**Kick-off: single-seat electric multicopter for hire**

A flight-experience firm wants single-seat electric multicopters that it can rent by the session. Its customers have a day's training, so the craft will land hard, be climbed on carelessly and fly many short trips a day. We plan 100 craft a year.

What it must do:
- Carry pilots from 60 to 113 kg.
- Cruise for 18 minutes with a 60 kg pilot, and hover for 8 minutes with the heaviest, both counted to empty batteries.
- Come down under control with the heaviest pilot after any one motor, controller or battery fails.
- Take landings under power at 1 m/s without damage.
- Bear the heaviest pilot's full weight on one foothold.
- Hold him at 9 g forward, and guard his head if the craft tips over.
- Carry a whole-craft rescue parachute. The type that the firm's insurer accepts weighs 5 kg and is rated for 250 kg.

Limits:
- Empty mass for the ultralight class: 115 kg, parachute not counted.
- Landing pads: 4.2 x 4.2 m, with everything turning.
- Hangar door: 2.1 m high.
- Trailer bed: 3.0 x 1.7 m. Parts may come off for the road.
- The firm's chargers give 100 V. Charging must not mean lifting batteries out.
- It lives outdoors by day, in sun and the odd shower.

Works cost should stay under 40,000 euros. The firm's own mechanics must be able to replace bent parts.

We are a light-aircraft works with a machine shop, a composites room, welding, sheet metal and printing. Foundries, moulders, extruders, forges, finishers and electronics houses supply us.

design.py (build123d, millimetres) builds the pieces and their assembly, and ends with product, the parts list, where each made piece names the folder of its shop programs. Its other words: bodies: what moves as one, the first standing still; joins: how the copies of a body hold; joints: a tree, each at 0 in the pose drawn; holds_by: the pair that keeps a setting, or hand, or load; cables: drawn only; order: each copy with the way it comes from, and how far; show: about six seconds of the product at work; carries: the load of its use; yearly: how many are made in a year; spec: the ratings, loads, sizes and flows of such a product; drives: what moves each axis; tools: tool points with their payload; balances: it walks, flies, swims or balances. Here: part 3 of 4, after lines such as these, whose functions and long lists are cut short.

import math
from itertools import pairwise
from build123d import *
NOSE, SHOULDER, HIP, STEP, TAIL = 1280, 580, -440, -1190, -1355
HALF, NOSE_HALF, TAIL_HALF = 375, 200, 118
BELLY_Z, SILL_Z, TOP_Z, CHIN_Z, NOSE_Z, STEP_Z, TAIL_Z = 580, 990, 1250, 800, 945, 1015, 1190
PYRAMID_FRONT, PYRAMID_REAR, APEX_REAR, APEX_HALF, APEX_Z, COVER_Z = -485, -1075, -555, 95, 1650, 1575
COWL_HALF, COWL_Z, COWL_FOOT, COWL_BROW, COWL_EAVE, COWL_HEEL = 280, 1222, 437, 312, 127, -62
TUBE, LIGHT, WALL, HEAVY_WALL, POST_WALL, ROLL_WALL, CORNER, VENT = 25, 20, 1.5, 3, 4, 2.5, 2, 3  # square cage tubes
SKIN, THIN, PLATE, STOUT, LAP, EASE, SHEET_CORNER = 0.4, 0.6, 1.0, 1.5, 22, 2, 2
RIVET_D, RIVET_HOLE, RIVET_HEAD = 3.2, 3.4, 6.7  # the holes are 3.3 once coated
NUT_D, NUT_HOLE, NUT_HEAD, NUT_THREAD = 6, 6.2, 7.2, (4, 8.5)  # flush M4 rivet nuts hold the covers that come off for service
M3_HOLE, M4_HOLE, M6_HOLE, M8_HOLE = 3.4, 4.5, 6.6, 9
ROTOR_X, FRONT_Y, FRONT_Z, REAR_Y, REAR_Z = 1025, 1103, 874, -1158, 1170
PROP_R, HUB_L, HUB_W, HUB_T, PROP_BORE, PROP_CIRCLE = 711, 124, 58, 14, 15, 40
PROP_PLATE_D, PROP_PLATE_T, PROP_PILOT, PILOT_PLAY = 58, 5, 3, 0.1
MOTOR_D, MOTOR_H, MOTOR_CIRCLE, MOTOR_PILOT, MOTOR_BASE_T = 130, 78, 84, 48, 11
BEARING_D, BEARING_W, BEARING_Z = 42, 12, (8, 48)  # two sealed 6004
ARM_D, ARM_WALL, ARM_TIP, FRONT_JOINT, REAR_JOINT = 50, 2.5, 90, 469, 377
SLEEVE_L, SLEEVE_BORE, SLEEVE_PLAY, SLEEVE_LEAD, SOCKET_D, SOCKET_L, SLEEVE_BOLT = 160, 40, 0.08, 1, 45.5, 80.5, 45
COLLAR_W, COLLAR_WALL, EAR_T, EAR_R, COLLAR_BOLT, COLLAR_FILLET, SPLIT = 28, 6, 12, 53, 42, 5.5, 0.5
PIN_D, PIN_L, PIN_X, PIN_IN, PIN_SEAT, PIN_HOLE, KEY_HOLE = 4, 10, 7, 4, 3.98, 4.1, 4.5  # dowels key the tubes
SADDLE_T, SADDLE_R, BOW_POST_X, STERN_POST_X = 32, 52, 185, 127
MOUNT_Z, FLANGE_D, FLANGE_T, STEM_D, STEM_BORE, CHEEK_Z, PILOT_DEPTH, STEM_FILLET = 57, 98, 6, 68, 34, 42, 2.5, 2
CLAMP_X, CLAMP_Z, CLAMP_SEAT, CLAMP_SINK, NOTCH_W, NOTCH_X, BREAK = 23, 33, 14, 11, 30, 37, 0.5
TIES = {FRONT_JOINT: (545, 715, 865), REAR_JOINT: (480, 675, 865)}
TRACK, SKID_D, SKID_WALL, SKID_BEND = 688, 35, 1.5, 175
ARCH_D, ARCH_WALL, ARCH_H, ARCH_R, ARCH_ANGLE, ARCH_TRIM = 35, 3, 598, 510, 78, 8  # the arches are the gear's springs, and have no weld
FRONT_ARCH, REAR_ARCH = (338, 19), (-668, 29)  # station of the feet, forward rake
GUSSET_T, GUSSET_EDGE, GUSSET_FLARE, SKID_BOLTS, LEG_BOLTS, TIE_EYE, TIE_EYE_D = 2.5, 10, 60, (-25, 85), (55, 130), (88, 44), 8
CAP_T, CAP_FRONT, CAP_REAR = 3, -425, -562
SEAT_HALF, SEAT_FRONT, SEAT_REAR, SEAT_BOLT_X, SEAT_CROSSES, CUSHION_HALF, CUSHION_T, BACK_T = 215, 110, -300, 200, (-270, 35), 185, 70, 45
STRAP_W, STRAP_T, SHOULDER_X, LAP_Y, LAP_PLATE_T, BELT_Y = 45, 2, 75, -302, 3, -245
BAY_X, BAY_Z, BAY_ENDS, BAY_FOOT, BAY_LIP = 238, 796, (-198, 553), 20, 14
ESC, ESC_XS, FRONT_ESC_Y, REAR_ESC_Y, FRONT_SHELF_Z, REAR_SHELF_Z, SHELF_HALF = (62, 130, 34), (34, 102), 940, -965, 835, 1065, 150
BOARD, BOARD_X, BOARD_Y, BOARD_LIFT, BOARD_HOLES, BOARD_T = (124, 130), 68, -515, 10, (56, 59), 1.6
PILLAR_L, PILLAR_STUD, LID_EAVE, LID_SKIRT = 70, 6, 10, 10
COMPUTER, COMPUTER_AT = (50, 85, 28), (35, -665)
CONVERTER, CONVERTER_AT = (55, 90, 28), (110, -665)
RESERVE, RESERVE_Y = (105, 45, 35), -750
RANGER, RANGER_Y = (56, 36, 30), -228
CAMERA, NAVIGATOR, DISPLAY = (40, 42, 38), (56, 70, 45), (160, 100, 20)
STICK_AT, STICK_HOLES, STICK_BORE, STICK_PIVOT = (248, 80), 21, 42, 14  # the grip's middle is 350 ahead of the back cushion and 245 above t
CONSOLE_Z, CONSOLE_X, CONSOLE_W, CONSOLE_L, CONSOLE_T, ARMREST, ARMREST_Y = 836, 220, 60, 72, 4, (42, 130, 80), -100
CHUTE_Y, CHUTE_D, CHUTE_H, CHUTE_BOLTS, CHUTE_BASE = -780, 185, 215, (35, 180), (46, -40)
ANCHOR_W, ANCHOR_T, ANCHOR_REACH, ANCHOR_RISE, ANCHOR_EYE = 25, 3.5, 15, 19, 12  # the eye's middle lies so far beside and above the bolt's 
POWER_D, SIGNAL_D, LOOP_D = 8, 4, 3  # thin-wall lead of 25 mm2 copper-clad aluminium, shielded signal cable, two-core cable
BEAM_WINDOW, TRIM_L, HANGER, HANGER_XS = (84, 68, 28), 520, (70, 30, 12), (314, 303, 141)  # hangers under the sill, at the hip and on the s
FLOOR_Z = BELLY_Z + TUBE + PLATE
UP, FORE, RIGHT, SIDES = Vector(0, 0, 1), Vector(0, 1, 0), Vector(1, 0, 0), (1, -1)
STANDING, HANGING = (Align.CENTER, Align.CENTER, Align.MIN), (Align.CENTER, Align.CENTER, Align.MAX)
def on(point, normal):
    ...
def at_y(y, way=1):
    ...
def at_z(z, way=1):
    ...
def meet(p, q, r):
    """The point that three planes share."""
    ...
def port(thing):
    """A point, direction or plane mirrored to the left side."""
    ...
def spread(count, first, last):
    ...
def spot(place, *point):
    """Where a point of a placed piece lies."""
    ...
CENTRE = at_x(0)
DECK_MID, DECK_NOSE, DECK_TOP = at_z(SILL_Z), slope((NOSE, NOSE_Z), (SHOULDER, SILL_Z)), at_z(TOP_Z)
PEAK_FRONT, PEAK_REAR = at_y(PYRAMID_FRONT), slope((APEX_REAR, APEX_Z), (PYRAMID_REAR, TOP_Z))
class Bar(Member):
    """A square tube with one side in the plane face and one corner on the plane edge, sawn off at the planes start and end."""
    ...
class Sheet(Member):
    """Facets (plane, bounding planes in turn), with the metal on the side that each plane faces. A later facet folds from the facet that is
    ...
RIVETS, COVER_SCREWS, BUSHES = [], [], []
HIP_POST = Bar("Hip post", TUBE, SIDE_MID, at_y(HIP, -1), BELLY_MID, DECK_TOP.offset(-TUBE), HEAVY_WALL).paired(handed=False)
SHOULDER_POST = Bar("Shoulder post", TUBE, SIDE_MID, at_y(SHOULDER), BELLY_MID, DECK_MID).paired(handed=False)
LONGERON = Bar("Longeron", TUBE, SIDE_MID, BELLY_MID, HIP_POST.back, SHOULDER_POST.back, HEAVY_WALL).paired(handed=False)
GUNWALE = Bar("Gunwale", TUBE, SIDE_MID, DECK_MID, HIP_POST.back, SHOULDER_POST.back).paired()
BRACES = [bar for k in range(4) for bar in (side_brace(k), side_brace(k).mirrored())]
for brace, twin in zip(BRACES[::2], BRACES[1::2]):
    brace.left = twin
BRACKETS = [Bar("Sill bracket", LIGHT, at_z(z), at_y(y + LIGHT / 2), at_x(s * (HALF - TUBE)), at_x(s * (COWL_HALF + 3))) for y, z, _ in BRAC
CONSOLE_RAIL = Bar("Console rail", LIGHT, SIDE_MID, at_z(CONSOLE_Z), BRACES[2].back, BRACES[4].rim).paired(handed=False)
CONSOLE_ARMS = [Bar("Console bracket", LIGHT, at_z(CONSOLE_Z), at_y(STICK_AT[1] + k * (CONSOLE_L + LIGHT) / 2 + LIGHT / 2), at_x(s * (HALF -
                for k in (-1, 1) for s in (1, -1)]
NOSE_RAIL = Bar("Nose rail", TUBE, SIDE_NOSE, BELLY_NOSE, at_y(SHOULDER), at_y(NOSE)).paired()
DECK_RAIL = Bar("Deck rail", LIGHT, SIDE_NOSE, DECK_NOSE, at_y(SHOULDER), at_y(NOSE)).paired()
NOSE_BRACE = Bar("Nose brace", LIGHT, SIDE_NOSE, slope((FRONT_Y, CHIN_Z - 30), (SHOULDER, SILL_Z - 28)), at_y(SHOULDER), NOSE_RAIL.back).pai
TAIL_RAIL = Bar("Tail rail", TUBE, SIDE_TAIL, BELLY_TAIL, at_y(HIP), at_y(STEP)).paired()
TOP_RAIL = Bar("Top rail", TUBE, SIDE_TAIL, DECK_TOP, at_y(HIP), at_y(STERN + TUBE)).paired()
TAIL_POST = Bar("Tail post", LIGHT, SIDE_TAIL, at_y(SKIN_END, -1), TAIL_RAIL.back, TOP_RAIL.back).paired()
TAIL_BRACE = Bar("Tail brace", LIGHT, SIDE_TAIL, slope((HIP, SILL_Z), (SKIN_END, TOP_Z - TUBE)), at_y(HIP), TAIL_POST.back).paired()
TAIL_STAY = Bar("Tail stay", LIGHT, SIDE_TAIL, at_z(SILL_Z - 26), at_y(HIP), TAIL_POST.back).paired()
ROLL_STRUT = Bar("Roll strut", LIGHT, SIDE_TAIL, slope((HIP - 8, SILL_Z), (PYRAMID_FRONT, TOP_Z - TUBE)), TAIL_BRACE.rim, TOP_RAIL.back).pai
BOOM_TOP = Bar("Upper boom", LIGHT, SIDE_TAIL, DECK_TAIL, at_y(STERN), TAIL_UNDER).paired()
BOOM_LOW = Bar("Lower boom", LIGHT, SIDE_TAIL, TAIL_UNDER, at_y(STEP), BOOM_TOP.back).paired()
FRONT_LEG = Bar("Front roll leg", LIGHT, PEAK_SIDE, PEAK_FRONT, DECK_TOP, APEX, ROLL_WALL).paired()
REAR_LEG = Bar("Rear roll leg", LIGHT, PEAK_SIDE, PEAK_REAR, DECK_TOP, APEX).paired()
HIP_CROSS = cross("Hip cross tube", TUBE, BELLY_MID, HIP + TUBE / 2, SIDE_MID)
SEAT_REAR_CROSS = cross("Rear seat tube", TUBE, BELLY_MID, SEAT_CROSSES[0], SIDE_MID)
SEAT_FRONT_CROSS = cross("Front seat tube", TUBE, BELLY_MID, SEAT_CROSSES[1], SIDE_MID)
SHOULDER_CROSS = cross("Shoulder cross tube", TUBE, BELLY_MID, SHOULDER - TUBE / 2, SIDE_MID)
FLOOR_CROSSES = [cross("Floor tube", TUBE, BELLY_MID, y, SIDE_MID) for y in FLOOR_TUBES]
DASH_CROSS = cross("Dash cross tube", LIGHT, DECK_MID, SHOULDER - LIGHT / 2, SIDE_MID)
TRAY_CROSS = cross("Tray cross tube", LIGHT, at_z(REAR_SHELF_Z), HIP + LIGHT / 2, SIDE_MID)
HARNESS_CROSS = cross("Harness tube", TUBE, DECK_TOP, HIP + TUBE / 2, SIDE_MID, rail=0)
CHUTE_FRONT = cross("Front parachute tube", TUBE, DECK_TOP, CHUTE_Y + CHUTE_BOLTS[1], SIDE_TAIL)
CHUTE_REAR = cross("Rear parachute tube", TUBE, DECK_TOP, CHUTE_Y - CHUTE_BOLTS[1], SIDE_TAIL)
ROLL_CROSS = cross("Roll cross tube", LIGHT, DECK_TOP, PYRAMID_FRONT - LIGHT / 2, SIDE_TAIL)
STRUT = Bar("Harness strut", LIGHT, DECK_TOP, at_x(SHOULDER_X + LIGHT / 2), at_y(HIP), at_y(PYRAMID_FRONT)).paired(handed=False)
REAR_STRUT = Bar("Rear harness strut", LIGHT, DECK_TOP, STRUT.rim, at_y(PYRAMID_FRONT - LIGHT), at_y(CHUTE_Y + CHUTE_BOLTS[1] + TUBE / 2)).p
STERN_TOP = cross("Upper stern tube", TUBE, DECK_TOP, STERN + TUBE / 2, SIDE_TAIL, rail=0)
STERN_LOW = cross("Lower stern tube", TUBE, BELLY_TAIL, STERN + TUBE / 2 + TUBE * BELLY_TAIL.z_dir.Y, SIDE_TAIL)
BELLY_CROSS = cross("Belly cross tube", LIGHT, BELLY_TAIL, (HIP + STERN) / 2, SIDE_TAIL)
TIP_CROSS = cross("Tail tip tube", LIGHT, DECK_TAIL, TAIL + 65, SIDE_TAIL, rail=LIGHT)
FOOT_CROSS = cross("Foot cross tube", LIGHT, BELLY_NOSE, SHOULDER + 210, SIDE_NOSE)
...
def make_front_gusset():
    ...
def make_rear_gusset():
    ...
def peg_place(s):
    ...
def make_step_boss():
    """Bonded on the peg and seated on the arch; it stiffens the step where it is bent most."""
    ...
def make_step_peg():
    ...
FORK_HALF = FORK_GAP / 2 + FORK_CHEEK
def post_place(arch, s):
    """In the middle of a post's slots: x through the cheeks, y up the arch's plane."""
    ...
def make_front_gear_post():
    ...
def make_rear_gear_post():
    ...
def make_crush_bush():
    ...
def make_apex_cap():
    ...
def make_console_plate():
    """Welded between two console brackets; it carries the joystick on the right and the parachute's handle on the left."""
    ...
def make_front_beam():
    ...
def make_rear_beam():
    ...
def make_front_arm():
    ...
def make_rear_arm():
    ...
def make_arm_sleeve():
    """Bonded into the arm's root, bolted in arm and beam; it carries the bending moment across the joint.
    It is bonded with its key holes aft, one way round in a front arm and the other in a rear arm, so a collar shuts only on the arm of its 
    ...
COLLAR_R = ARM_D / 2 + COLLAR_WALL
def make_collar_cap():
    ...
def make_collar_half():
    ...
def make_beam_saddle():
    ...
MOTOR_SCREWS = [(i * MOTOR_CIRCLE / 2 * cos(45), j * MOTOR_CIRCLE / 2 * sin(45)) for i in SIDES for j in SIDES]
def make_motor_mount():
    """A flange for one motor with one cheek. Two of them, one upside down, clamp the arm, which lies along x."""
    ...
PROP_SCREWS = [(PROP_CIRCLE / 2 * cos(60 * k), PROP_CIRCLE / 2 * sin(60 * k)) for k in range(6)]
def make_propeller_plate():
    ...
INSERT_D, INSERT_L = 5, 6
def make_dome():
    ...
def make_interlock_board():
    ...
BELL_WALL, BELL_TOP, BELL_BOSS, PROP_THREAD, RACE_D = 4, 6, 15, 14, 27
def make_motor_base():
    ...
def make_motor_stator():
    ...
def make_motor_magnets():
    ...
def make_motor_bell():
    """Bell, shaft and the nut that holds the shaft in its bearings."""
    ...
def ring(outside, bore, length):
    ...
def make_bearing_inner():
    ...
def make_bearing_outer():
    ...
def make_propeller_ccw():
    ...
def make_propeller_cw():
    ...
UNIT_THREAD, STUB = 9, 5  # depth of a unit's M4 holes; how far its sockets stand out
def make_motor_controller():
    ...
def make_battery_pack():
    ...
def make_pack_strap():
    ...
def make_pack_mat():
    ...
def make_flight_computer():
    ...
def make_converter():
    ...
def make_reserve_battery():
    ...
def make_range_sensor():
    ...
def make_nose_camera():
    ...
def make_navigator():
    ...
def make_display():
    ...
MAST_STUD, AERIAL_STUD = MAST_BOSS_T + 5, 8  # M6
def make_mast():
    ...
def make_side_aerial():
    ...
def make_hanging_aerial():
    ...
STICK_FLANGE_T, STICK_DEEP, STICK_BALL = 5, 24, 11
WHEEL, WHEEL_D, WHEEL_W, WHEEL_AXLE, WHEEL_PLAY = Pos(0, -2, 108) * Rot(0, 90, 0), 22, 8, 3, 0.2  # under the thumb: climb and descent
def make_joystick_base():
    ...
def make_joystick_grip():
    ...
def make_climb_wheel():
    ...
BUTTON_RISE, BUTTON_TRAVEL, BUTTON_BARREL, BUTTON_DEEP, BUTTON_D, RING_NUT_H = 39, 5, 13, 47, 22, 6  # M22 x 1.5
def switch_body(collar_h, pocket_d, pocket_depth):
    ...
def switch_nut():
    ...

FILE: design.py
def switch_contacts(blocks):
    with BuildPart() as contacts:
        with Locations((0, 0, -BUTTON_BARREL)):
            Box(30, 30, 6, align=HANGING)
            with GridLocations(10, 0, blocks, 1):
                Box(9.7, 38, BUTTON_DEEP - BUTTON_BARREL, align=HANGING)
    return contacts.part


def make_stop_body():
    with BuildPart() as body:
        add(switch_body(11, 18.2, BUTTON_TRAVEL + 4))
        with BuildSketch(Plane.XZ):  # a shroud, against a chance blow
            Polygon((14, 0), (28, 0), (32, BUTTON_RISE), (30, BUTTON_RISE), (26, 2), (14, 2), align=None)
        revolve(axis=Axis.Z)
    return body.part

def make_stop_head():
    with BuildPart() as head:
        with Locations((0, 0, BUTTON_RISE)):
            Cylinder(20, 19, align=HANGING)
            fillet(head.edges().group_by(Axis.Z)[-1], 9)
            Cylinder(9, BUTTON_RISE - BUTTON_TRAVEL - 2, align=HANGING)
    return head.part


def make_stop_nut():
    return switch_nut()


def make_stop_contacts():
    return switch_contacts(2)


def make_key_body():
    return switch_body(9, 19.2, 7)


def make_key_lock():
    with BuildPart() as lock:
        with Locations((0, 0, 2)):
            Cylinder(9.5, 8.5, align=STANDING)
            Box(2, 8, 24, align=STANDING)
        with BuildSketch(Plane.YZ):
            with Locations((0, 32)):
                RectangleRounded(24, 20, 7)
        extrude(amount=1, both=True)
    return lock.part


def make_key_nut():
    return switch_nut()


def make_key_contacts():
    return switch_contacts(3)


ROCKET_Y, ROCKET_D, CHUTE_FOOT_T = 112, 48, 3
CANISTER = on((0, *CHUTE_BASE), PEAK_REAR.z_dir)  # canister and rocket aim square at the plastic cover, between the rear roll legs
RELEASE_W, RELEASE_H, RELEASE_ROD, RELEASE_PULL, RELEASE_GRIP_Z = 30, 60, 8, 45, 90
RELEASE_BOWDEN = ((0, -RELEASE_W / 2, 25), -FORE, 7)
RELEASE_PLUGS = [[((-RELEASE_W / 2, y, z), -RIGHT, 7) for y in (-8, 8)] for z in (44, 24)]  # in and out for each channel's stop loop


def make_parachute():
    with BuildPart() as parachute:
        with Locations(CANISTER):
            Cylinder(CHUTE_D / 2, CHUTE_H, align=STANDING)
        fillet(parachute.edges().filter_by(GeomType.CIRCLE), 14)
        with Locations(CANISTER * Pos(0, ROCKET_Y, 0)):
            Cylinder(ROCKET_D / 2, CHUTE_H - 10, align=STANDING)
        with BuildSketch():  # the cradle
            RectangleRounded(2 * CHUTE_BOLTS[0] + 30, 2 * CHUTE_BOLTS[1] + TUBE, 8)
            with GridLocations(2 * CHUTE_BOLTS[0], 2 * CHUTE_BOLTS[1], 2, 2):
                Circle(M8_HOLE / 2, mode=Mode.SUBTRACT)
        extrude(amount=CHUTE_FOOT_T)
        Box(40, 2 * (CHUTE_BOLTS[1] - TUBE), LIGHT, align=HANGING)
    return parachute.part


def make_release_holder():
    with BuildPart() as holder:
        with BuildSketch():
            RectangleRounded(2 * STICK_HOLES + 12, 2 * STICK_HOLES + 12, 5)
        extrude(amount=STICK_FLANGE_T)
        Box(RELEASE_W, RELEASE_W, RELEASE_H, align=STANDING)
        with Locations((0, 0, RELEASE_H)):
            Hole(RELEASE_ROD / 2 + 0.05, RELEASE_H - 2)
        with Locations(*(on(point, way) for point, way, _ in (RELEASE_BOWDEN, *RELEASE_PLUGS[0], *RELEASE_PLUGS[1]))):
            Cylinder(3.5, STUB, align=STANDING)
        with Locations(*STICK_SCREWS):
            Hole(M4_HOLE / 2)
    return holder.part


def make_release_handle():
    with BuildPart() as handle:
        with Locations((0, 0, RELEASE_GRIP_Z)):
            Cylinder(8, 75, rotation=(90, 0, 0))
            Cylinder(RELEASE_ROD / 2, RELEASE_GRIP_Z - 2, align=HANGING)
    return handle.part


def make_bridle_anchor():
    """An angle whose eye stands upright, in line with the bridle's pull and open to the rope from both sides."""
    half, inner, outer = ANCHOR_W / 2, ANCHOR_REACH - ANCHOR_T / 2, ANCHOR_REACH + ANCHOR_T / 2
    top = ANCHOR_RISE + half
    with BuildPart() as anchor:
        with BuildSketch(Plane.XZ) as section:
            Polygon((-half, 0), (outer, 0), (outer, top), (inner, top), (inner, ANCHOR_T), (-half, ANCHOR_T), align=None)
            fillet(section.vertices().sort_by_distance((inner, ANCHOR_T, 0))[0], ANCHOR_T)
            fillet(section.vertices().sort_by_distance((outer, 0, 0))[0], 2 * ANCHOR_T)
        extrude(amount=half, both=True)
        heel, crown = anchor.edges().filter_by(Axis.Z).group_by(Axis.X)[0], anchor.edges().filter_by(Axis.X).group_by(Axis.Z)[-1]
        fillet([*heel, *crown], half - 1)
        Hole(M8_HOLE / 2)
        with Locations(on((outer, 0, ANCHOR_RISE), RIGHT)):
            Hole(ANCHOR_EYE / 2, ANCHOR_T)
        fillet([edge for edge in anchor.edges().filter_by(GeomType.CIRCLE) if math.isclose(edge.radius, ANCHOR_EYE / 2)], ANCHOR_T / 3)
    return anchor.part


def cushion(half, length, thickness, seams):
    """Foam in a quilted vinyl cover."""
    with BuildPart() as pad:
        with BuildSketch():
            RectangleRounded(2 * half, length, 35)
        extrude(amount=thickness)
        fillet(pad.edges().group_by(Axis.Z)[-1], 20)
        with Locations((0, 0, thickness)):
            with GridLocations(half * 0.65, 0, 3, 1):
                Box(4, length, 6, mode=Mode.SUBTRACT)
            with GridLocations(0, length / (seams + 1), 1, seams):
                Box(2 * half, 4, 6, mode=Mode.SUBTRACT)
    return pad.part


PAN_TOP, BACK_L, HEAD_PAD = FLOOR_Z + PLATE + CUSHION_T, 555, (100, 190, 50)


def make_seat_cushion():
    return cushion(CUSHION_HALF, SEAT_FRONT - SEAT_REAR - 4, CUSHION_T, 2)


def make_back_cushion():
    return cushion(CUSHION_HALF, BACK_L, BACK_T, 3)


def make_head_pad():
    return cushion(*HEAD_PAD, 1)


def make_armrest():
    with BuildPart() as pad:
        with BuildSketch():
            RectangleRounded(2 * ARMREST[0], ARMREST[1], 25)
        extrude(amount=ARMREST[2])
        fillet(pad.edges().group_by(Axis.Z)[-1], 15)
    return pad.part


def make_harness():
    """Lap belt, two shoulder straps, their end plates and the buckle, as they lie on the empty seat; the origin is on the floor."""
    back, pan = SEAT_BACK.offset(PLATE + BACK_T), PAN_TOP - FLOOR_Z
    under = [at_y(HIP), DECK_TOP.offset(PLATE), back, at_z(PAN_TOP), at_y(BELT_Y + STRAP_W / 2)]
    around = under + [p.offset(STRAP_T) for p in under[3:0:-1]]
    edge, anchor = Vector(CUSHION_HALF + 1, BELT_Y, pan), Vector(HALF - TUBE - 1, LAP_Y, -PLATE)
    with BuildPart() as harness:
        with Locations((0, BELT_Y, pan)):
            Box(2 * edge.X, STRAP_W, STRAP_T, align=STANDING)
        with BuildSketch(*(Plane.YZ.offset(s * SHOULDER_X) for s in SIDES)):
            Polygon(*((p.Y, p.Z - FLOOR_Z) for p in Sheet.corners(CENTRE, around)), align=None)
        extrude(amount=STRAP_W / 2, both=True)
        for a, b in ((edge, anchor), (port(edge), port(anchor))):  # down to the longerons
            b += UP * (PLATE + 0.2)
            extrude(Face(Wire.make_polygon([a - FORE * STRAP_W / 2, a + FORE * STRAP_W / 2, b + FORE * STRAP_W / 2, b - FORE * STRAP_W / 2])), amount=STRAP_T, dir=UP)
        with Locations(*((s * (anchor.X + TUBE / 2), LAP_Y, anchor.Z) for s in SIDES)):
            Box(TUBE, TUBE, LAP_PLATE_T, align=STANDING)
        with Locations((0, BELT_Y + 20, pan + STRAP_T)):
            Cylinder(35, 14, align=STANDING)
        with Locations(*(place.position + UP * (5 - FLOOR_Z) for place in (*LAP_BOLTS, *SHOULDER_BOLTS))):
            Hole(M8_HOLE / 2, 6)
    return harness.part


# ---------------------------------------------------------------- standard parts
def screw(d, length, head_d, head_h, key, button=False):
    with BuildPart() as part:
        Cylinder(d / 2, length, align=HANGING)
        chamfer(part.edges().group_by(Axis.Z)[0], 0.5)
        Cylinder(head_d / 2, head_h, align=STANDING)
        if button:
            chamfer(part.edges().group_by(Axis.Z)[-1], 0.6 * head_h)
        with BuildSketch(Plane.XY.offset(head_h)):
            RegularPolygon(key / 2, 6, major_radius=False)
        extrude(amount=-0.55 * head_h, mode=Mode.SUBTRACT)
    return part.part


def make_screw_m8(length):
    return screw(8, length, 13, 8, 6)


def make_screw_m6(length):
    return screw(6, length, 10, 6, 5)


def make_sleeve_bolt():
    return screw(6, 60, 10.5, 3.3, 4, button=True)


def make_screw_m4(length):
    return screw(4, length, 7.6, 2.2, 2.5, button=True)


def make_screw_m3():
    return screw(3, 6, 5.7, 1.65, 2, button=True)


def hexagon(d, across, length, collar=0):
    with BuildPart() as part:
        with BuildSketch():
            RegularPolygon(across / 2, 6, major_radius=False)
        extrude(amount=length)
        if collar:
            Cylinder(0.45 * across, length + collar, align=STANDING)
        Hole(d / 2)
    return part.part


def make_lock_nut():
    return hexagon(8, 13, 6.8, 2.4)


def make_small_lock_nut():
    return hexagon(6, 10, 5.2, 1.8)


def make_thin_nut():
    return hexagon(6, 10, 3)


def spacer(length, thread, stud=0):
    with BuildPart() as body:
        Cylinder(0.59 * 5.5, length, align=STANDING)
        chamfer(body.edges().filter_by(GeomType.CIRCLE), 0.44)
        with BuildSketch():
            RegularPolygon(5.5 / 2, 6, major_radius=False, rotation=30)
        extrude(amount=length, mode=Mode.INTERSECT)
        with Locations((0, 0, length)):
            Hole(1.5, thread)  # M3
        if stud:
            Cylinder(1.5, stud, align=HANGING)
    return body.part


def make_standoff():
    return spacer(BOARD_LIFT, BOARD_LIFT)


def make_lid_pillar():
    return spacer(PILLAR_L, UNIT_THREAD, PILLAR_STUD)


def make_insert():
    return ring(INSERT_D, 4, INSERT_L).mirror(Plane.XY)


def make_dowel():
    with BuildPart() as dowel:
        Cylinder(PIN_D / 2, PIN_L, align=STANDING)
        chamfer(dowel.edges().filter_by(GeomType.CIRCLE), 0.4)
    return dowel.part


def make_rivet(grip):
    """A blind rivet as set."""
    with BuildPart() as body:
        with BuildSketch(Plane.XZ):
            Polygon((0, -grip - RIVET_D), (1.7, -grip - RIVET_D), (2.3, -grip - 1.2), (2.3, -grip), (RIVET_D / 2, -grip), (RIVET_D / 2, 0),
                    (RIVET_HEAD / 2, 0), (RIVET_HEAD / 2, 0.45), (1, 1.3), (0, 1.3), align=None)
        revolve(axis=Axis.Z)
    return body.part


def make_rivet_nut():
    """As set in a cage tube."""
    body, neck, (start, end) = NUT_D / 2, 2.35, NUT_THREAD
    with BuildPart() as nut:
        with BuildSketch(Plane.XZ):
            Polygon((neck, 0), (NUT_HEAD / 2, 0), (body, body - NUT_HEAD / 2), (body, -WALL), (body + 1, -WALL), (body + 1, -WALL - 1.2), (body, -WALL - 1.5), (body, -end),
                    (2, -end), (2, -start), (neck, -start), align=None)
        revolve(axis=Axis.Z)
    return nut.part


def make_edge_trim():
    """Along x, on a sheet that runs toward y."""
    with BuildPart() as trim:
        with BuildSketch(Plane.YZ):
            with Locations((3, THIN / 2)):
                RectangleRounded(9, THIN + 3, 1.2)
            Rectangle(9, THIN, align=(Align.MIN, Align.MIN), mode=Mode.SUBTRACT)
        extrude(amount=TRIM_L / 2, both=True)
    return trim.part


def make_beam_grommet():
    width, depth, radius = BEAM_WINDOW
    with BuildPart() as grommet:
        for grow, start, thickness in ((0, 0, SKIN), (2.5, SKIN, 1), (2.5, -1, 1)):
            with BuildSketch(Plane.XY.offset(start)):
                RectangleRounded(width + 2 * grow, depth + 2 * grow, radius + grow)
                RectangleRounded(width - 2, depth - 2, radius - 1, mode=Mode.SUBTRACT)
            extrude(amount=thickness)
    return grommet.part


def make_loom_hanger():
    """A base under a tube or on a shelf, and a strap round the leads, which run along y. The strap is drawn before it is pulled tight"""
    width, drop, strap = HANGER
    with BuildPart() as hanger:
        with BuildSketch(Plane.XZ):
            with Locations((0, -2 - drop / 2)):
                RectangleRounded(width, drop, 6)
                RectangleRounded(width - 2, drop - 2, 5, mode=Mode.SUBTRACT)
        extrude(amount=strap / 2, both=True)
        Box(28, 16, 2.5, align=HANGING)
    return hanger.part


def tube_plug(diameter, wall):
    with BuildPart() as plug:
        Cylinder(diameter / 2, 5, align=STANDING)
        fillet(plug.edges().group_by(Axis.Z)[-1], 2)
        Cylinder(diameter / 2 - wall - 1.2, 17, align=HANGING)
        with Locations(*((0, 0, -z) for z in spread(4, 3, 14))):  # ribs, which the tube bends over
            Cylinder(diameter / 2 - wall + 0.3, 0.9)
        Cylinder(diameter / 2 - wall - 2.8, 17, align=HANGING, mode=Mode.SUBTRACT)
    return plug.part


def make_square_plug():
    bore = LIGHT - 2 * WALL
    with BuildPart() as plug:
        with BuildSketch():
            RectangleRounded(LIGHT, LIGHT, CORNER)
        extrude(amount=2)
        chamfer(plug.edges().group_by(Axis.Z)[-1], 1)
        Box(bore - 2.4, bore - 2.4, 9, align=HANGING)
        with BuildSketch(*(Plane.XY.offset(-z) for z in spread(3, 3, 8))):  # ribs, which the tube bends over
            RectangleRounded(bore + 0.6, bore + 0.6, 1.5)
        extrude(amount=0.9)
        Box(bore - 5.6, bore - 5.6, 9, align=HANGING, mode=Mode.SUBTRACT)
    return plug.part


def make_arm_plug():
    return tube_plug(ARM_D, ARM_WALL)


def make_skid_plug():
    return tube_plug(SKID_D, SKID_WALL)


LAID_R, LIFTED_R = ARM_D / 2 + POWER_D / 2 + 0.4, COLLAR_R + POWER_D / 2 + 0.6  # the leads' distance from the arm's axis, and where they pass a collar
LANES = (8, 24, 40, 54)  # degrees from straight aft: three phases and the Hall cable


def make_cable_tie():
    """Round the arm, which lies along z, and the leads on its +x side."""
    wide = LAID_R + POWER_D / 2 + 0.3
    lift = math.degrees(math.acos(ARM_D / 2 / wide))
    with BuildPart() as tie:
        with BuildSketch():
            for grow, mode in ((1.3, Mode.ADD), (0, Mode.SUBTRACT)):
                with BuildLine():
                    over = CenterArc((0, 0), wide + grow, -LANES[-1] - 4, 2 * LANES[-1] + 8)
                    around = CenterArc((0, 0), ARM_D / 2 + grow, LANES[-1] + 4 + lift, 352 - 2 * (LANES[-1] + lift))
                    Line(over @ 1, around @ 0)
                    Line(around @ 1, over @ 0)
                make_face(mode=mode)
        extrude(amount=2.4, both=True)
        with Locations(Rot(0, 0, -110) * Pos(ARM_D / 2 + 3.5, 0, 0)):
            Box(5.6, 8, 7.9)
    return tie.part


# ---------------------------------------------------------------- places
def under(place, depth):
    """Upside down, so far below a place."""
    return place * Pos(0, 0, -depth) * Rot(180, 0, 0)


def way_of(place):
    return Plane(place).z_dir


SKIDS_AT = [Pos(s * TRACK, 0, SKID_D / 2) for s in SIDES]
SKID_PLUGS_AT = [place * on(SKID_LINE[tip], SKID_LINE[tip] - SKID_LINE[bend]) for place in SKIDS_AT for tip, bend in ((0, 1), (3, 2))]
FOOT_BOLTS_AT = [bolt * Pos(0, 0, ARCH_D / 2 + GUSSET_T) for arch in ARCHES for s in SIDES for bolt in foot_bolts(arch, s)]
FORK_BOLTS_AT = [fork_bolt(arch, s) * Pos(0, 0, FORK_HALF) for arch in ARCHES for s in SIDES]  # drawn up snug: the arch stays free between the cheeks
ARMS_AT = [Pos(s * ROTOR_X, y, z) * Rot(0, 0, 90 - 90 * s) for s, y, z, _ in CORNERS]
ARM_COPIES, BEAM_COPIES = ["Front arm-1", "Front arm-2", "Rear arm-1", "Rear arm-2"], ["Front beam-1"] * 2 + ["Rear beam-1"] * 2
CLAMPS_AT = [Pos(s * (BOW_POST_X if y > 0 else STERN_POST_X), y, z) for s, y, z, _ in CORNERS]
EARS_UP, HALF_TURN = Rot(0, 90, 0), Rot(0, 0, 180)
KEY_TURNS = [Rot(0, -math.copysign(90, s * y), 0) for s, y, *_ in CORNERS]
SLEEVES_AT = [Pos(s * joint, y, z) * turn for (s, y, z, joint), turn in zip(CORNERS, KEY_TURNS)]
SLEEVE_BOLTS_AT = [on((s * (joint + k * SLEEVE_BOLT), y - ARM_D / 2, z), -FORE) for s, y, z, joint in CORNERS for k in SIDES]  # in the arm, in the beam
JOINTS_AT = [Pos(s * (joint - COLLAR_W / 2), y, z) for s, y, z, joint in CORNERS]  # a collar squeezes the beam's thin end onto the sleeve
CAPS_AT = [joint * EARS_UP for joint in JOINTS_AT]
COLLARS_AT = [joint * HALF_TURN * turn for joint, turn in zip(JOINTS_AT, KEY_TURNS)] + [clamp * HALF_TURN * EARS_UP for clamp in CLAMPS_AT]
MOUNTS_AT = [ARMS_AT[corner] * Rot(90 - 90 * level, 0, 0) for _, corner, level, *_ in ROTORS]
DOWELS_AT = [place * on((0, ARM_D / 2 - PIN_IN, z), FORE) for places, z in ((COLLARS_AT, PIN_X), (MOUNTS_AT, 0)) for place in places]
MOTORS_AT = [mount * Pos(0, 0, MOUNT_Z) for mount in MOUNTS_AT]
BELLS_AT = [Pos(motor.position) * Rot(0, 0, angle) * Rot(90 - 90 * level, 0, 0) for motor, (_, _, level, _, angle) in zip(MOTORS_AT, ROTORS)]
PROPS_AT = [Pos(spot(motor, 0, 0, MOTOR_H + HUB_T * (level < 0))) * Rot(0, 0, angle) for motor, (_, _, level, _, angle) in zip(MOTORS_AT, ROTORS)]
PLATES_AT = [bell * Pos(0, 0, MOTOR_H + HUB_T) for bell in BELLS_AT]
COLLAR_BOLTS_AT = [joint * on((0, SPLIT + EAR_T, s * COLLAR_BOLT), FORE) for joint in JOINTS_AT for s in SIDES]
BEAM_BOLTS_AT = [under(place, TUBE) for place in BEAM_BOLTS]
ANCHORS_AT = [Pos(place.position) * Pos(0, 0, lift) * Rot(0, 0, 90 + 90 * s) for place, lift, s in zip(BRIDLE_BOLTS, (0, 0, PLATE, PLATE), SIDES * 2)]  # eyes inboard
THROUGH_BOLTS = [(place, grip) for places, grip in ((SEAT_BOLTS, 2 * PLATE), (LAP_BOLTS, LAP_PLATE_T), (SHOULDER_BOLTS, PLATE + STRAP_T), (CHUTE_SEATS, CHUTE_FOOT_T),
                                                    (BRIDLE_BOLTS[:2], ANCHOR_T), (BRIDLE_BOLTS[2:], PLATE + ANCHOR_T)) for place in places]
FRAME_BOLTS_AT = [place * Pos(0, 0, grip) for place, grip in THROUGH_BOLTS] + GEAR_BOLTS
NUTS_AT = [under(place, TUBE) for place, _ in THROUGH_BOLTS] + [under(bolt, 2 * FORK_HALF) for bolt in FORK_BOLTS_AT]
SMALL_NUTS_AT = [under(bolt, ARCH_D + 2 * GUSSET_T) for bolt in FOOT_BOLTS_AT] + [under(bolt, ARM_D) for bolt in SLEEVE_BOLTS_AT]
TIES_AT = [Location(Plane((s * x, y, z), x_dir=-FORE, z_dir=-RIGHT)) for s, y, z, joint in CORNERS for x in TIES[joint]]
MAST_AT = DOME_AT * MAST_SEAT
THIN_NUTS_AT = [under(MAST_AT, MAST_BOSS_T), under(SIDE_AERIAL_AT, SKIN), under(HANGING_AERIAL_AT, CAP_T)]
CAP_SCREWS_AT = [under(CAP_AT * Pos(x, y, 0), 0) for x, y in (*feet(NAVIGATOR), *DOME_FEET)]
BOARD_SCREWS_AT = [under(place, PLATE) for place in STANDOFFS_AT] + [place * Pos(0, 0, BOARD_LIFT + BOARD_T) for place in STANDOFFS_AT[4:]]
BOARD_SCREWS_AT += [place * Pos(0, 0, PILLAR_L + THIN) for place in PILLARS_AT]
CHUTE_AT, CLIMB_AT = Pos(0, CHUTE_Y, TOP_Z), STICK * Pos(0, 0, STICK_PIVOT) * WHEEL
CONSOLES_AT = [Pos(s * STICK_AT[0], STICK_AT[1], CONSOLE_Z - CONSOLE_T) * Rot(0, 0, 90 - 90 * s) for s in SIDES]
CONSOLE_SCREWS_AT = [unit * Pos(x, y, STICK_FLANGE_T) for unit in (STICK, HANDLE_AT) for x, y in STICK_SCREWS]
OPEN_ENDS = [(bar, bar.place * Pos(0, 0, bar.length)) for bar in (*BRACKETS, *CONSOLE_ARMS, SEAT_RIB)] + [(SEAT_RIB, under(SEAT_RIB.place, 0))]
HANGERS = [(bar, Pos(s * HANGER_XS[k > 3], bar.frame.origin.Y, bar.frame.origin.Z - LIGHT / 2)) for k, (bar, s) in enumerate(zip(BRACKETS, SIDES * 3))]
HANGERS += [(shelf, Pos(s * HANGER_XS[2], y + way * (ESC[1] + HANGER[0] - 4) / 2, z + PLATE) * Rot(180, 0, 90))
            for shelf, y, way, z in ((FRONT_SHELF, FRONT_ESC_Y, -1, FRONT_SHELF_Z), (REAR_SHELF, REAR_ESC_Y, 1, REAR_SHELF_Z)) for s in SIDES]
BACK_CUSHION_AT = on(meet(CENTRE, SEAT_BACK.offset(PLATE), at_z(PAN_TOP + 2 + BACK_L / 2 * SEAT_BACK.z_dir.Y)), SEAT_BACK.z_dir)
GRIPS = {f"Rivet {letter}": grip for letter, grip in zip("ABCDEFGHIJ", sorted({r["grip"] for r in RIVETS}))}
RIVET_SIZES = ((6.5, 0.5, 2), (8, 2, 3.5), (11, 5, 6.5))  # length, and the grips that it takes
for kind, grip in GRIPS.items():
    for k, each in enumerate((r for r in RIVETS if r["grip"] == grip), 1):
        each["copy"] = f"{kind}-{k}"


def placed(piece, places):
    return [place * piece for place in places]


def rivets(kind):
    return placed(make_rivet(GRIPS[kind]), [r["place"] for r in RIVETS if r["grip"] == GRIPS[kind]])


def both_sides(bar):
    return [bar.place, bar.laid_as(bar.left)]


if __name__ == "__main__":
    assembly = Compound(children=[
        SKIDS_AT[0] * make_skid_right(),  # Skid right-1
        SKIDS_AT[1] * make_skid_left(),  # Skid left-1
        arch_place(FRONT_ARCH) * make_front_arch(),  # Front arch-1
        *placed(make_front_gusset(), gussets_at(FRONT_ARCH)),  # Front gusset
        *placed(make_front_gear_post(), [post_place(FRONT_ARCH, s) for s in SIDES]),  # Front gear post
        arch_place(REAR_ARCH) * make_rear_arch(),  # Rear arch-1
        *placed(make_rear_gusset(), gussets_at(REAR_ARCH)),  # Rear gusset
        *placed(make_rear_gear_post(), [post_place(REAR_ARCH, s) for s in SIDES]),  # Rear gear post
        *placed(make_step_boss(), map(peg_place, SIDES)),  # Step boss
        *placed(make_step_peg(), map(peg_place, SIDES)),  # Step peg
        *placed(make_skid_plug(), SKID_PLUGS_AT),  # Skid plug
        *placed(make_screw_m6(50), FOOT_BOLTS_AT),  # Foot bolt
        *placed(make_screw_m8(65), FORK_BOLTS_AT),  # Fork bolt
        *placed(make_hip_post(), both_sides(HIP_POST)),  # Hip post
        *placed(make_shoulder_post(), both_sides(SHOULDER_POST)),  # Shoulder post
        *placed(make_longeron(), both_sides(LONGERON)),  # Longeron
        *placed(make_side_brace(), map(BRACES[0].laid_as, BRACES)),  # Side brace
        *placed(make_sill_bracket(), [bar.place for bar in BRACKETS]),  # Sill bracket
        *placed(make_console_rail(), both_sides(CONSOLE_RAIL)),  # Console rail
        *placed(make_console_bracket(), [bar.place for bar in CONSOLE_ARMS]),  # Console bracket
        *placed(make_floor_tube(), [bar.place for bar in FLOOR_CROSSES]),  # Floor tube
        GUNWALE.place * make_gunwale_right(),  # Gunwale right-1
        GUNWALE.left.place * make_gunwale_left(),  # Gunwale left-1
        NOSE_RAIL.place * make_nose_rail_right(),  # Nose rail right-1
        NOSE_RAIL.left.place * make_nose_rail_left(),  # Nose rail left-1
        DECK_RAIL.place * make_deck_rail_right(),  # Deck rail right-1
        DECK_RAIL.left.place * make_deck_rail_left(),  # Deck rail left-1
        NOSE_BRACE.place * make_nose_brace_right(),  # Nose brace right-1
        NOSE_BRACE.left.place * make_nose_brace_left(),  # Nose brace left-1
        TAIL_RAIL.place * make_tail_rail_right(),  # Tail rail right-1
        TAIL_RAIL.left.place * make_tail_rail_left(),  # Tail rail left-1
        TOP_RAIL.place * make_top_rail_right(),  # Top rail right-1
        TOP_RAIL.left.place * make_top_rail_left(),  # Top rail left-1
        TAIL_POST.place * make_tail_post_right(),  # Tail post right-1
        TAIL_POST.left.place * make_tail_post_left(),  # Tail post left-1
        TAIL_BRACE.place * make_tail_brace_right(),  # Tail brace right-1

        TAIL_BRACE.left.place * make_tail_brace_left(),  # Tail brace left-1
        TAIL_STAY.place * make_tail_stay_right(),  # Tail stay right-1
        TAIL_STAY.left.place * make_tail_stay_left(),  # Tail stay left-1
        ROLL_STRUT.place * make_roll_strut_right(),  # Roll strut right-1
        ROLL_STRUT.left.place * make_roll_strut_left(),  # Roll strut left-1
        ROLL_CROSS.place * make_roll_cross_tube(),  # Roll cross tube-1
        *placed(make_harness_strut(), both_sides(STRUT)),  # Harness strut
        *placed(make_rear_harness_strut(), both_sides(REAR_STRUT)),  # Rear harness strut
        BOOM_TOP.place * make_upper_boom_right(),  # Upper boom right-1
        BOOM_TOP.left.place * make_upper_boom_left(),  # Upper boom left-1
        BOOM_LOW.place * make_lower_boom_right(),  # Lower boom right-1
        BOOM_LOW.left.place * make_lower_boom_left(),  # Lower boom left-1
        FRONT_LEG.place * make_front_roll_leg_right(),  # Front roll leg right-1
        FRONT_LEG.left.place * make_front_roll_leg_left(),  # Front roll leg left-1
        REAR_LEG.place * make_rear_roll_leg_right(),  # Rear roll leg right-1
        REAR_LEG.left.place * make_rear_roll_leg_left(),  # Rear roll leg left-1
        HIP_CROSS.place * make_hip_cross_tube(),  # Hip cross tube-1
        SEAT_REAR_CROSS.place * make_rear_seat_tube(),  # Rear seat tube-1
        SEAT_FRONT_CROSS.place * make_front_seat_tube(),  # Front seat tube-1
        SHOULDER_CROSS.place * make_shoulder_cross_tube(),  # Shoulder cross tube-1
        DASH_CROSS.place * make_dash_cross_tube(),  # Dash cross tube-1
        TRAY_CROSS.place * make_tray_cross_tube(),  # Tray cross tube-1
        HARNESS_CROSS.place * make_harness_tube(),  # Harness tube-1
        CHUTE_FRONT.place * make_front_parachute_tube(),  # Front parachute tube-1
        CHUTE_REAR.place * make_rear_parachute_tube(),  # Rear parachute tube-1
        STERN_TOP.place * make_upper_stern_tube(),  # Upper stern tube-1
        STERN_LOW.place * make_lower_stern_tube(),  # Lower stern tube-1
        BELLY_CROSS.place * make_belly_cross_tube(),  # Belly cross tube-1
        TIP_CROSS.place * make_tail_tip_tube(),  # Tail tip tube-1
        FOOT_CROSS.place * make_foot_cross_tube(),  # Foot cross tube-1
        BOW_LOW.place * make_lower_bow_tube(),  # Lower bow tube-1
        BOW_TOP.place * make_upper_bow_tube(),  # Upper bow tube-1
        *placed(make_bow_post(), both_sides(BOW_POST)),  # Bow post
        *placed(make_stern_post(), both_sides(STERN_POST)),  # Stern post
        SIDE_SKIN.place * make_side_skin_right(),  # Side skin right-1
        SIDE_SKIN.left.place * make_side_skin_left(),  # Side skin left-1
        NOSE_BELLY.place * make_nose_belly(),  # Nose belly-1
        TAIL_BELLY.place * make_tail_belly(),  # Tail belly-1
        TAIL_PANEL.place * make_tail_panel(),  # Tail panel-1
        TAIL_DECK.place * make_tail_deck(),  # Tail deck-1
        NOSE_DECK.place * make_nose_deck(),  # Nose deck-1
        NOSE_PANEL.place * make_nose_panel(),  # Nose panel-1
        SILL.place * make_sill_right(),  # Sill right-1
        SILL.left.place * make_sill_left(),  # Sill left-1
        COWL.place * make_cowl(),  # Cowl-1
        PEAK_COVER.place * make_pyramid_side_right(),  # Pyramid side right-1
        PEAK_COVER.left.place * make_pyramid_side_left(),  # Pyramid side left-1
        HEAD_BOARD.place * make_pyramid_front(),  # Pyramid front-1
        CHUTE_COVER.place * make_parachute_cover(),  # Parachute cover-1
        FLOOR.place * make_floor(),  # Floor-1
        *placed(make_pack_tray(), [PACK_TRAY.place, PACK_TRAY.left.place]),  # Pack tray
        *placed(make_pack_stop(), [PACK_STOP.place, PACK_STOP.left.place]),  # Pack stop
        BAY_COVER.place * make_bay_cover_right(),  # Bay cover right-1
        BAY_COVER.left.place * make_bay_cover_left(),  # Bay cover left-1
        FOOT_PLATE.place * make_foot_plate(),  # Foot plate-1
        BOARD_LID.place * make_board_lid(),  # Board lid-1
        FRONT_SHELF.place * make_front_shelf(),  # Front shelf-1
        REAR_SHELF.place * make_rear_shelf(),  # Rear shelf-1
        SEAT.place * make_seat(),  # Seat-1
        SEAT_RIB.place * make_seat_rib(),  # Seat rib-1
        DASH_PANEL.place * make_instrument_panel(),  # Instrument panel-1
        *placed(make_crush_bush(), [bush["place"] for bush in BUSHES]),  # Crush bush
        CAP_AT * make_apex_cap(),  # Apex cap-1
        *placed(make_console_plate(), CONSOLES_AT),  # Console plate
        Pos(0, FRONT_Y, FRONT_Z) * make_front_beam(),  # Front beam-1
        Pos(0, REAR_Y, REAR_Z) * make_rear_beam(),  # Rear beam-1
        *placed(make_front_arm(), ARMS_AT[:2]),  # Front arm
        *placed(make_rear_arm(), ARMS_AT[2:]),  # Rear arm
        *placed(make_arm_sleeve(), SLEEVES_AT),  # Arm sleeve
        *placed(make_sleeve_bolt(), SLEEVE_BOLTS_AT),  # Sleeve bolt
        *placed(make_arm_plug(), [arm * on((ARM_TIP, 0, 0), RIGHT) for arm in ARMS_AT]),  # Arm plug
        *placed(make_collar_cap(), CAPS_AT),  # Collar cap
        *placed(make_collar_half(), COLLARS_AT),  # Collar half
        *placed(make_beam_saddle(), [clamp * EARS_UP for clamp in CLAMPS_AT]),  # Beam saddle
        *placed(make_motor_mount(), MOUNTS_AT),  # Motor mount
        *placed(make_dowel(), DOWELS_AT),  # Dowel
        *placed(make_motor_base(), MOTORS_AT),  # Motor base
        *placed(make_motor_stator(), MOTORS_AT),  # Motor stator
        *placed(make_motor_bell(), BELLS_AT),  # Motor bell
        *placed(make_motor_magnets(), BELLS_AT),  # Motor magnets
        *placed(make_bearing_outer(), [motor * Pos(0, 0, z) for motor in MOTORS_AT for z in BEARING_Z]),  # Bearing outer
        *placed(make_bearing_inner(), [motor * Pos(0, 0, z) for motor in MOTORS_AT for z in BEARING_Z]),  # Bearing inner
        *placed(make_propeller_ccw(), [place for place, rotor in zip(PROPS_AT, ROTORS) if rotor[3] > 0]),  # Propeller CCW
        *placed(make_propeller_cw(), [place for place, rotor in zip(PROPS_AT, ROTORS) if rotor[3] < 0]),  # Propeller CW
        *placed(make_propeller_plate(), PLATES_AT),  # Propeller plate
        *placed(make_screw_m6(30), [plate * Pos(x, y, PROP_PLATE_T) for plate in PLATES_AT for x, y in PROP_SCREWS]),  # Propeller screw
        *placed(make_screw_m6(16), [under(motor * Pos(x, y, 0), FLANGE_T) for motor in MOTORS_AT for x, y in MOTOR_SCREWS]),  # Motor screw
        *placed(make_screw_m6(25), [mount * on((s * CLAMP_X, CLAMP_SEAT, CLAMP_Z), FORE) for mount in MOUNTS_AT for s in SIDES]),  # Clamp screw
        *placed(make_screw_m8(25), COLLAR_BOLTS_AT),  # Collar bolt
        *placed(make_screw_m8(70), BEAM_BOLTS_AT),  # Beam bolt
        *placed(make_screw_m8(40), FRAME_BOLTS_AT),  # Frame bolt
        *placed(make_lock_nut(), NUTS_AT),  # Lock nut
        *placed(make_small_lock_nut(), SMALL_NUTS_AT),  # Small lock nut
        *placed(make_cable_tie(), TIES_AT),  # Cable tie
        *placed(make_battery_pack(), PACKS_AT),  # Battery pack
        *placed(make_pack_mat(), MATS_AT),  # Pack mat
        *placed(make_pack_strap(), PACKS_AT),  # Pack strap
        *placed(make_motor_controller(), ESCS_AT),  # Motor controller
        *placed(make_flight_computer(), COMPUTERS_AT),  # Flight computer
        *placed(make_converter(), CONVERTERS_AT),  # Converter
        RESERVE_AT * make_reserve_battery(),  # Reserve battery-1
        *placed(make_range_sensor(), RANGERS_AT),  # Range sensor
        CAMERA_AT * make_nose_camera(),  # Nose camera-1
        DISPLAY_AT * make_display(),  # Display-1
        *placed(make_screw_m4(8), [each["place"] for each in UNIT_SCREWS] + CAP_SCREWS_AT),  # Unit screw
        *placed(make_interlock_board(), BOARDS_AT),  # Interlock board
        *placed(make_standoff(), STANDOFFS_AT),  # Standoff
        *placed(make_lid_pillar(), PILLARS_AT),  # Lid pillar
        *placed(make_screw_m3(), BOARD_SCREWS_AT),  # Board screw
        STOP_AT * make_stop_body(),  # Stop body-1
        STOP_AT * make_stop_head(),  # Stop head-1
        STOP_AT * make_stop_nut(),  # Stop nut-1
        STOP_AT * make_stop_contacts(),  # Stop contacts-1
        KEY_AT * make_key_body(),  # Key body-1
        KEY_AT * make_key_lock(),  # Key lock-1
        KEY_AT * make_key_nut(),  # Key nut-1
        KEY_AT * make_key_contacts(),  # Key contacts-1
        STICK * make_joystick_base(),  # Joystick base-1
        STICK * Pos(0, 0, STICK_PIVOT) * make_joystick_grip(),  # Joystick grip-1
        CLIMB_AT * make_climb_wheel(),  # Climb wheel-1
        Pos(BAY_X + ARMREST[0], ARMREST_Y, BAY_Z + THIN) * make_armrest(),  # Armrest-1
        *placed(make_screw_m4(10), CONSOLE_SCREWS_AT),  # Console screw
        Pos(0, (SEAT_FRONT + SEAT_REAR) / 2 + 2, FLOOR_Z + PLATE) * make_seat_cushion(),  # Seat cushion-1
        BACK_CUSHION_AT * make_back_cushion(),  # Back cushion-1
        on((0, PYRAMID_FRONT + 5 + SKIN, COVER_Z - 130), FORE) * make_head_pad(),  # Head pad-1
        Pos(0, 0, FLOOR_Z) * make_harness(),  # Harness-1
        CHUTE_AT * make_parachute(),  # Parachute-1
        *placed(make_bridle_anchor(), ANCHORS_AT),  # Bridle anchor
        HANDLE_AT * make_release_holder(),  # Release holder-1
        HANDLE_AT * make_release_handle(),  # Release handle-1
        DOME_AT * make_navigator(),  # Navigator-1
        DOME_AT * make_dome(),  # Dome-1
        *placed(make_insert(), [under(DOME_AT * Pos(x, y, 0), 0) for x, y in DOME_FEET]),  # Insert
        MAST_AT * make_mast(),  # Mast-1
        SIDE_AERIAL_AT * make_side_aerial(),  # Side aerial-1
        HANGING_AERIAL_AT * make_hanging_aerial(),  # Hanging aerial-1
        *placed(make_thin_nut(), THIN_NUTS_AT),  # Thin nut
        *placed(make_square_plug(), [place for _, place in OPEN_ENDS]),  # Square plug
        Pos(0, COWL_EAVE, COWL_Z) * make_edge_trim(),  # Edge trim-1
        *placed(make_beam_grommet(), BEAM_WINDOWS_AT),  # Beam grommet

        *placed(make_loom_hanger(), [place for _, place in HANGERS]),  # Loom hanger
        *placed(make_rivet_nut(), [each["nut"] for each in COVER_SCREWS]),  # Rivet nut
        *placed(make_screw_m4(10), [each["place"] for each in COVER_SCREWS]),  # Cover screw
        *rivets("Rivet A"),  # Rivet A
        *rivets("Rivet B"),  # Rivet B
        *rivets("Rivet C"),  # Rivet C
        *rivets("Rivet D"),  # Rivet D
        *rivets("Rivet E"),  # Rivet E
        *rivets("Rivet F"),  # Rivet F
        *rivets("Rivet G"),  # Rivet G
        *rivets("Rivet H"),  # Rivet H
        *rivets("Rivet I"),  # Rivet I
        *rivets("Rivet J"),  # Rivet J
    ])


# ---------------------------------------------------------------- pieces
def made(names, material, finish):
    return {name: {"folder": name.lower().replace(" ", "_"), "material": material, "finish": finish} for name in names}


def bought(name, material, finish, grams, threads=None):
    return {"bought": name, "material": material, "finish": finish, "grams": grams} | ({"threads": threads} if threads else {})


def thread(male, d, pitch, start, end, x=0, y=0):
    return {"male": male, "d": d, "pitch": pitch, "from": [x, y, start], "to": [x, y, end]}


def tapped(holes):
    return [thread(False, 4, 0.7, 0, UNIT_THREAD, x, y) for x, y in holes]


def piece_names(kind):
    members = [m for m in list(globals().values()) if isinstance(m, kind)]
    return list(dict.fromkeys(each.copy.rpartition("-")[0] for m in members for each in (m, m.left)))


MOTOR = "brushless outrunner motor 130 x 78, 100 V, 38 KV, 16 kW and 200 A peak, 120 A steady, Hall sensors, two sealed 6004 bearings"
STOP, KEY = "shrouded mushroom emergency stop button for thin panels, 22 mm, latching, 2 NC, 10 A", "key switch for thin panels, 22 mm, three positions, 3 NO, 10 A"
JOYSTICK = "four-axis Hall joystick: pitch, roll, twist for yaw and a thumb wheel for climb, all spring-centred, two separate channels, each CAN and 12 V"
RELEASE = "parachute release handle, flange mount, 45 mm pull, with detent, safety pin, Bowden cable and cut-out switch, 2 NC, 5 A"
BARREL, RING_NUT = [thread(True, BUTTON_D, 1.5, -STOUT, -BUTTON_BARREL)], [thread(False, BUTTON_D, 1.5, -STOUT, -STOUT - RING_NUT_H)]
STUD = [thread(True, 6, 1, 0, -AERIAL_STUD)]
BATTERY = ("lithium polymer battery pack in a hard case with a handle and a vent in its base, 24S, 100 V full, 10 Ah, 20 C, with 200 A fuse, 200 A contactor and timed precharge relay on one 12 V coil input, "
           "fused 3 A tap behind the contactor, charge socket, protection board with cell monitor and thermistors on CAN")
PIECES = {
    **made(["Skid right", "Skid left", "Front gusset", "Rear gusset"], "aluminium 6061-T6", "black paint"),
    **made(["Front arch", "Rear arch", "Front gear post", "Rear gear post"], "aluminium 7075-T6", "black anodised"),
    **made([*piece_names(Bar), "Side brace", "Sill bracket", "Console bracket", "Floor tube", "Crush bush", "Apex cap", "Console plate"], "aluminium 6061-T6", "black paint"),
    **made(piece_names(Sheet), "aluminium 5052-H32", "black paint"),
    **made(["Floor", "Pack tray", "Pack stop", "Bay cover right", "Bay cover left", "Foot plate", "Board lid", "Front shelf", "Rear shelf"], "aluminium 5052-H32", "dark grey paint"),
    **made(["Parachute cover"], "ASA", "black plastic"),
    **made(["Front beam", "Rear beam", "Front arm", "Rear arm", "Arm sleeve", "Step peg"], "aluminium 7075-T6", "black anodised"),
    **made(["Step boss", "Collar cap", "Collar half", "Beam saddle", "Motor mount", "Propeller plate"], "aluminium 6061-T6", "black anodised"),
    **made(["Dome"], "ASA", "black plastic"),
    **made(["Interlock board"], "FR4", "green plastic"),
    "Motor base": bought(MOTOR, "aluminium 7075", "black anodised", 400, [thread(False, 6, 1, 0, MOTOR_BASE_T, x, y) for x, y in MOTOR_SCREWS]),
    "Motor stator": bought(MOTOR, "copper on silicon steel", "copper", 1380),
    "Motor bell": bought(MOTOR, "aluminium and steel", "black anodised", 620, [thread(False, 6, 1, MOTOR_H, MOTOR_H - PROP_THREAD, x, y) for x, y in PROP_SCREWS]),
    "Motor magnets": bought(MOTOR, "neodymium on steel", "nickel", 400),
    "Bearing outer": bought(MOTOR, "bearing steel 100Cr6", "steel", 45),
    "Bearing inner": bought(MOTOR, "bearing steel 100Cr6", "steel", 24),
    "Propeller CCW": bought("carbon propeller 56 x 20 inch, two blades, balanced, anticlockwise", "carbon fibre", "#2b2d30 plastic", 480),
    "Propeller CW": bought("carbon propeller 56 x 20 inch, two blades, balanced, clockwise", "carbon fibre", "#2b2d30 plastic", 480),
    "Battery pack": bought(BATTERY, "PC V0", "#2c4f8a plastic", 4760),
    "Pack strap": bought("webbing strap 25 mm with hooks and cam buckle", "fabric", "black fabric", 35) | {"flexible": True},
    "Motor controller": bought("brushless motor controller 24S, 100 V, 200 A, CAN, Hall input, potted, finned case with fan", "aluminium", "black anodised", 545, tapped(feet(ESC))),
    "Flight computer": bought("flight controller 5 V 3 W, three inertial sensors, barometer, three CAN ports, two sense inputs", "aluminium", "orange anodised", 90, tapped(feet(COMPUTER))),
    "Converter": bought("isolated DC-DC converter, 100 V to 12 V, 8 A", "aluminium", "aluminium", 190, tapped(feet(CONVERTER))),
    "Reserve battery": bought("backup supply 12 V, two fused outputs of 5 A: lithium iron phosphate battery 1.5 Ah with charger, protection board, thermistor and remote switch input", "ABS", "blue plastic", 260, tapped(feet(RESERVE))),
    "Range sensor": bought("laser range sensor 12 V 1 W, 40 m, CAN", "ABS", "black plastic", 50, tapped(feet(RANGER, 7))),
    "Nose camera": bought("camera 12 V 2 W, sealed", "aluminium", "black anodised", 60, tapped(feet(CAMERA, 7))),
    "Navigator": bought("satellite receiver with compass and two radios, 12 V 4 W, CAN", "ABS", "black plastic", 110, tapped(feet(NAVIGATOR))),
    "Display": bought("flight display 6 inch, 12 V 5 W, CAN", "ABS", "black plastic", 280, tapped(feet(DISPLAY, 15))),
    "Mast": bought("satellite aerial on a 90 mm mast, M6 stud", "ABS", "black plastic", 25, [thread(True, 6, 1, 0, -MAST_STUD)]),
    "Side aerial": bought("whip aerial 2.4 GHz, panel mount M6", "TPE", "black plastic", 12, STUD),
    "Hanging aerial": bought("whip aerial 915 MHz with elbow, panel mount M6", "TPE", "black plastic", 18, STUD),
    "Joystick base": bought(JOYSTICK, "PA6-GF30", "black plastic", 150),
    "Joystick grip": bought(JOYSTICK, "PA6-GF30", "dark grey plastic", 130),
    "Climb wheel": bought(JOYSTICK, "PA6-GF30", "red plastic", 4),
    "Stop body": bought(STOP, "pa6", "yellow plastic", 32, BARREL),
    "Stop head": bought(STOP, "pa6", "red plastic", 14),
    "Stop nut": bought(STOP, "pa6", "grey plastic", 4, RING_NUT),
    "Stop contacts": bought(STOP, "pa6", "grey plastic", 28),
    "Key body": bought(KEY, "pa6", "black plastic", 12, BARREL),
    "Key lock": bought(KEY, "zinc alloy", "chrome", 24),
    "Key nut": bought(KEY, "pa6", "grey plastic", 3, RING_NUT),
    "Key contacts": bought(KEY, "pa6", "grey plastic", 20),
    "Parachute": bought("ballistic parachute for 250 kg, canister with rocket, cradle and four-leg bridle", "aluminium", "dark grey paint", 5000),
    "Bridle anchor": bought("bolt hanger for M8, 25 x 3.5, with an upright, rounded eye of 12", "stainless steel 304", "steel", 30),
    "Release holder": bought(RELEASE, "aluminium", "black anodised", 80),
    "Release handle": bought(RELEASE, "aluminium", "red anodised", 45),
    "Seat cushion": bought("seat cushion 370 x 405 x 70, foam in quilted vinyl", "vinyl on foam", "black leather", 430),
    "Back cushion": bought("back cushion 370 x 555 x 45, foam in quilted vinyl", "vinyl on foam", "black leather", 400),
    "Head pad": bought("head pad 200 x 190 x 50, foam in quilted vinyl", "vinyl on foam", "black leather", 90),
    "Armrest": bought("arm pad 84 x 130 x 80, foam in vinyl", "vinyl on foam", "black leather", 50),
    "Harness": bought("four-point harness, 45 mm webbing, bolt-in end plates", "fabric", "dark grey fabric", 750) | {"flexible": True},
    "Arm plug": bought("ribbed end plug for tube 50 x 2.5", "TPE", "black plastic", 11),
    "Skid plug": bought("ribbed end plug for tube 35 x 1.5", "TPE", "black plastic", 5),
    "Square plug": bought("ribbed end plug for square tube 20 x 1.5", "TPE", "black plastic", 2),
    "Pack mat": bought("self-adhesive rubber strip 12 x 2, 730 long", "EPDM rubber", "black rubber", 20),
    "Edge trim": bought("edge trim with adhesive lining for sheet 0.5 to 1, 520 long", "PVC", "black plastic", 20),
    "Beam grommet": bought("grommet strip for sheet 0.4, 255 long", "EPDM rubber", "black rubber", 3),
    "Loom hanger": bought("cable strap 12 x 200 on a bonded base 28 x 16", "pa66", "black plastic", 4),
    "Rivet nut": bought("blind rivet nut M4, small countersunk head, sheet 0.5-3, steel", "zinc steel", "zinc steel", 1.1, [thread(False, 4, 0.7, -NUT_THREAD[0], -NUT_THREAD[1])]) | {"set": True},
    "Cable tie": bought("cable tie 4.8 x 300, black UV-stabilised nylon", "pa66", "black plastic", 2),
    "Standoff": bought("hexagon standoff M3 x 10, female-female, 5.5 across flats, brass", "brass", "brass", 1.8, [thread(False, 3, 0.5, z, BOARD_LIFT / 2) for z in (0, BOARD_LIFT)]),
    "Lid pillar": bought("hexagon standoff M3 x 70, male-female, 5.5 across flats, aluminium", "aluminium", "aluminium", 5,
                         [thread(True, 3, 0.5, 0, -PILLAR_STUD), thread(False, 3, 0.5, PILLAR_L, PILLAR_L - UNIT_THREAD)]),
    **{kind: next(bought(f"blind rivet 3.2 x {length}, closed end, black aluminium, grip {least} to {most}", "aluminium AlMg3.5", "black anodised", 0.3) | {"set": True}
                  for length, least, most in RIVET_SIZES if grip <= most) for kind, grip in GRIPS.items()},
    # Each screw in a tapped hole, and each thin nut, is set with medium threadlocker.
    **{name: {"bought": size, "finish": "blackened steel"} for name, size in {
        "Propeller screw": "ISO4762 M6x30", "Motor screw": "ISO4762 M6x16", "Clamp screw": "ISO4762 M6x25", "Collar bolt": "ISO4762 M8x25", "Lock nut": "ISO7040 M8",
        "Foot bolt": "ISO4762 M6x50", "Fork bolt": "ISO4762 M8x65", "Sleeve bolt": "ISO7380 M6x60", "Small lock nut": "ISO7040 M6", "Frame bolt": "ISO4762 M8x40", "Cover screw": "ISO7380 M4x10"}.items()},
    **{name: {"bought": size} for name, size in {
        "Beam bolt": "ISO4762 M8x70", "Unit screw": "ISO7380 M4x8", "Console screw": "ISO7380 M4x10", "Board screw": "ISO7380 M3x6",
        "Thin nut": "ISO4035 M6", "Dowel": "ISO2338 4x10", "Insert": "INSERT M4x6"}.items()},
}


# ---------------------------------------------------------------- joins
def numbered(name, first, count=1):
    return [f"{name}-{k}" for k in range(first, first + count)]


def propeller(k):
    hand = ROTORS[k - 1][3]
    return f"Propeller {'CCW' if hand > 0 else 'CW'}-{sum(rotor[3] == hand for rotor in ROTORS[:k])}"


SKIDS = ["Skid right-1", "Skid left-1"]
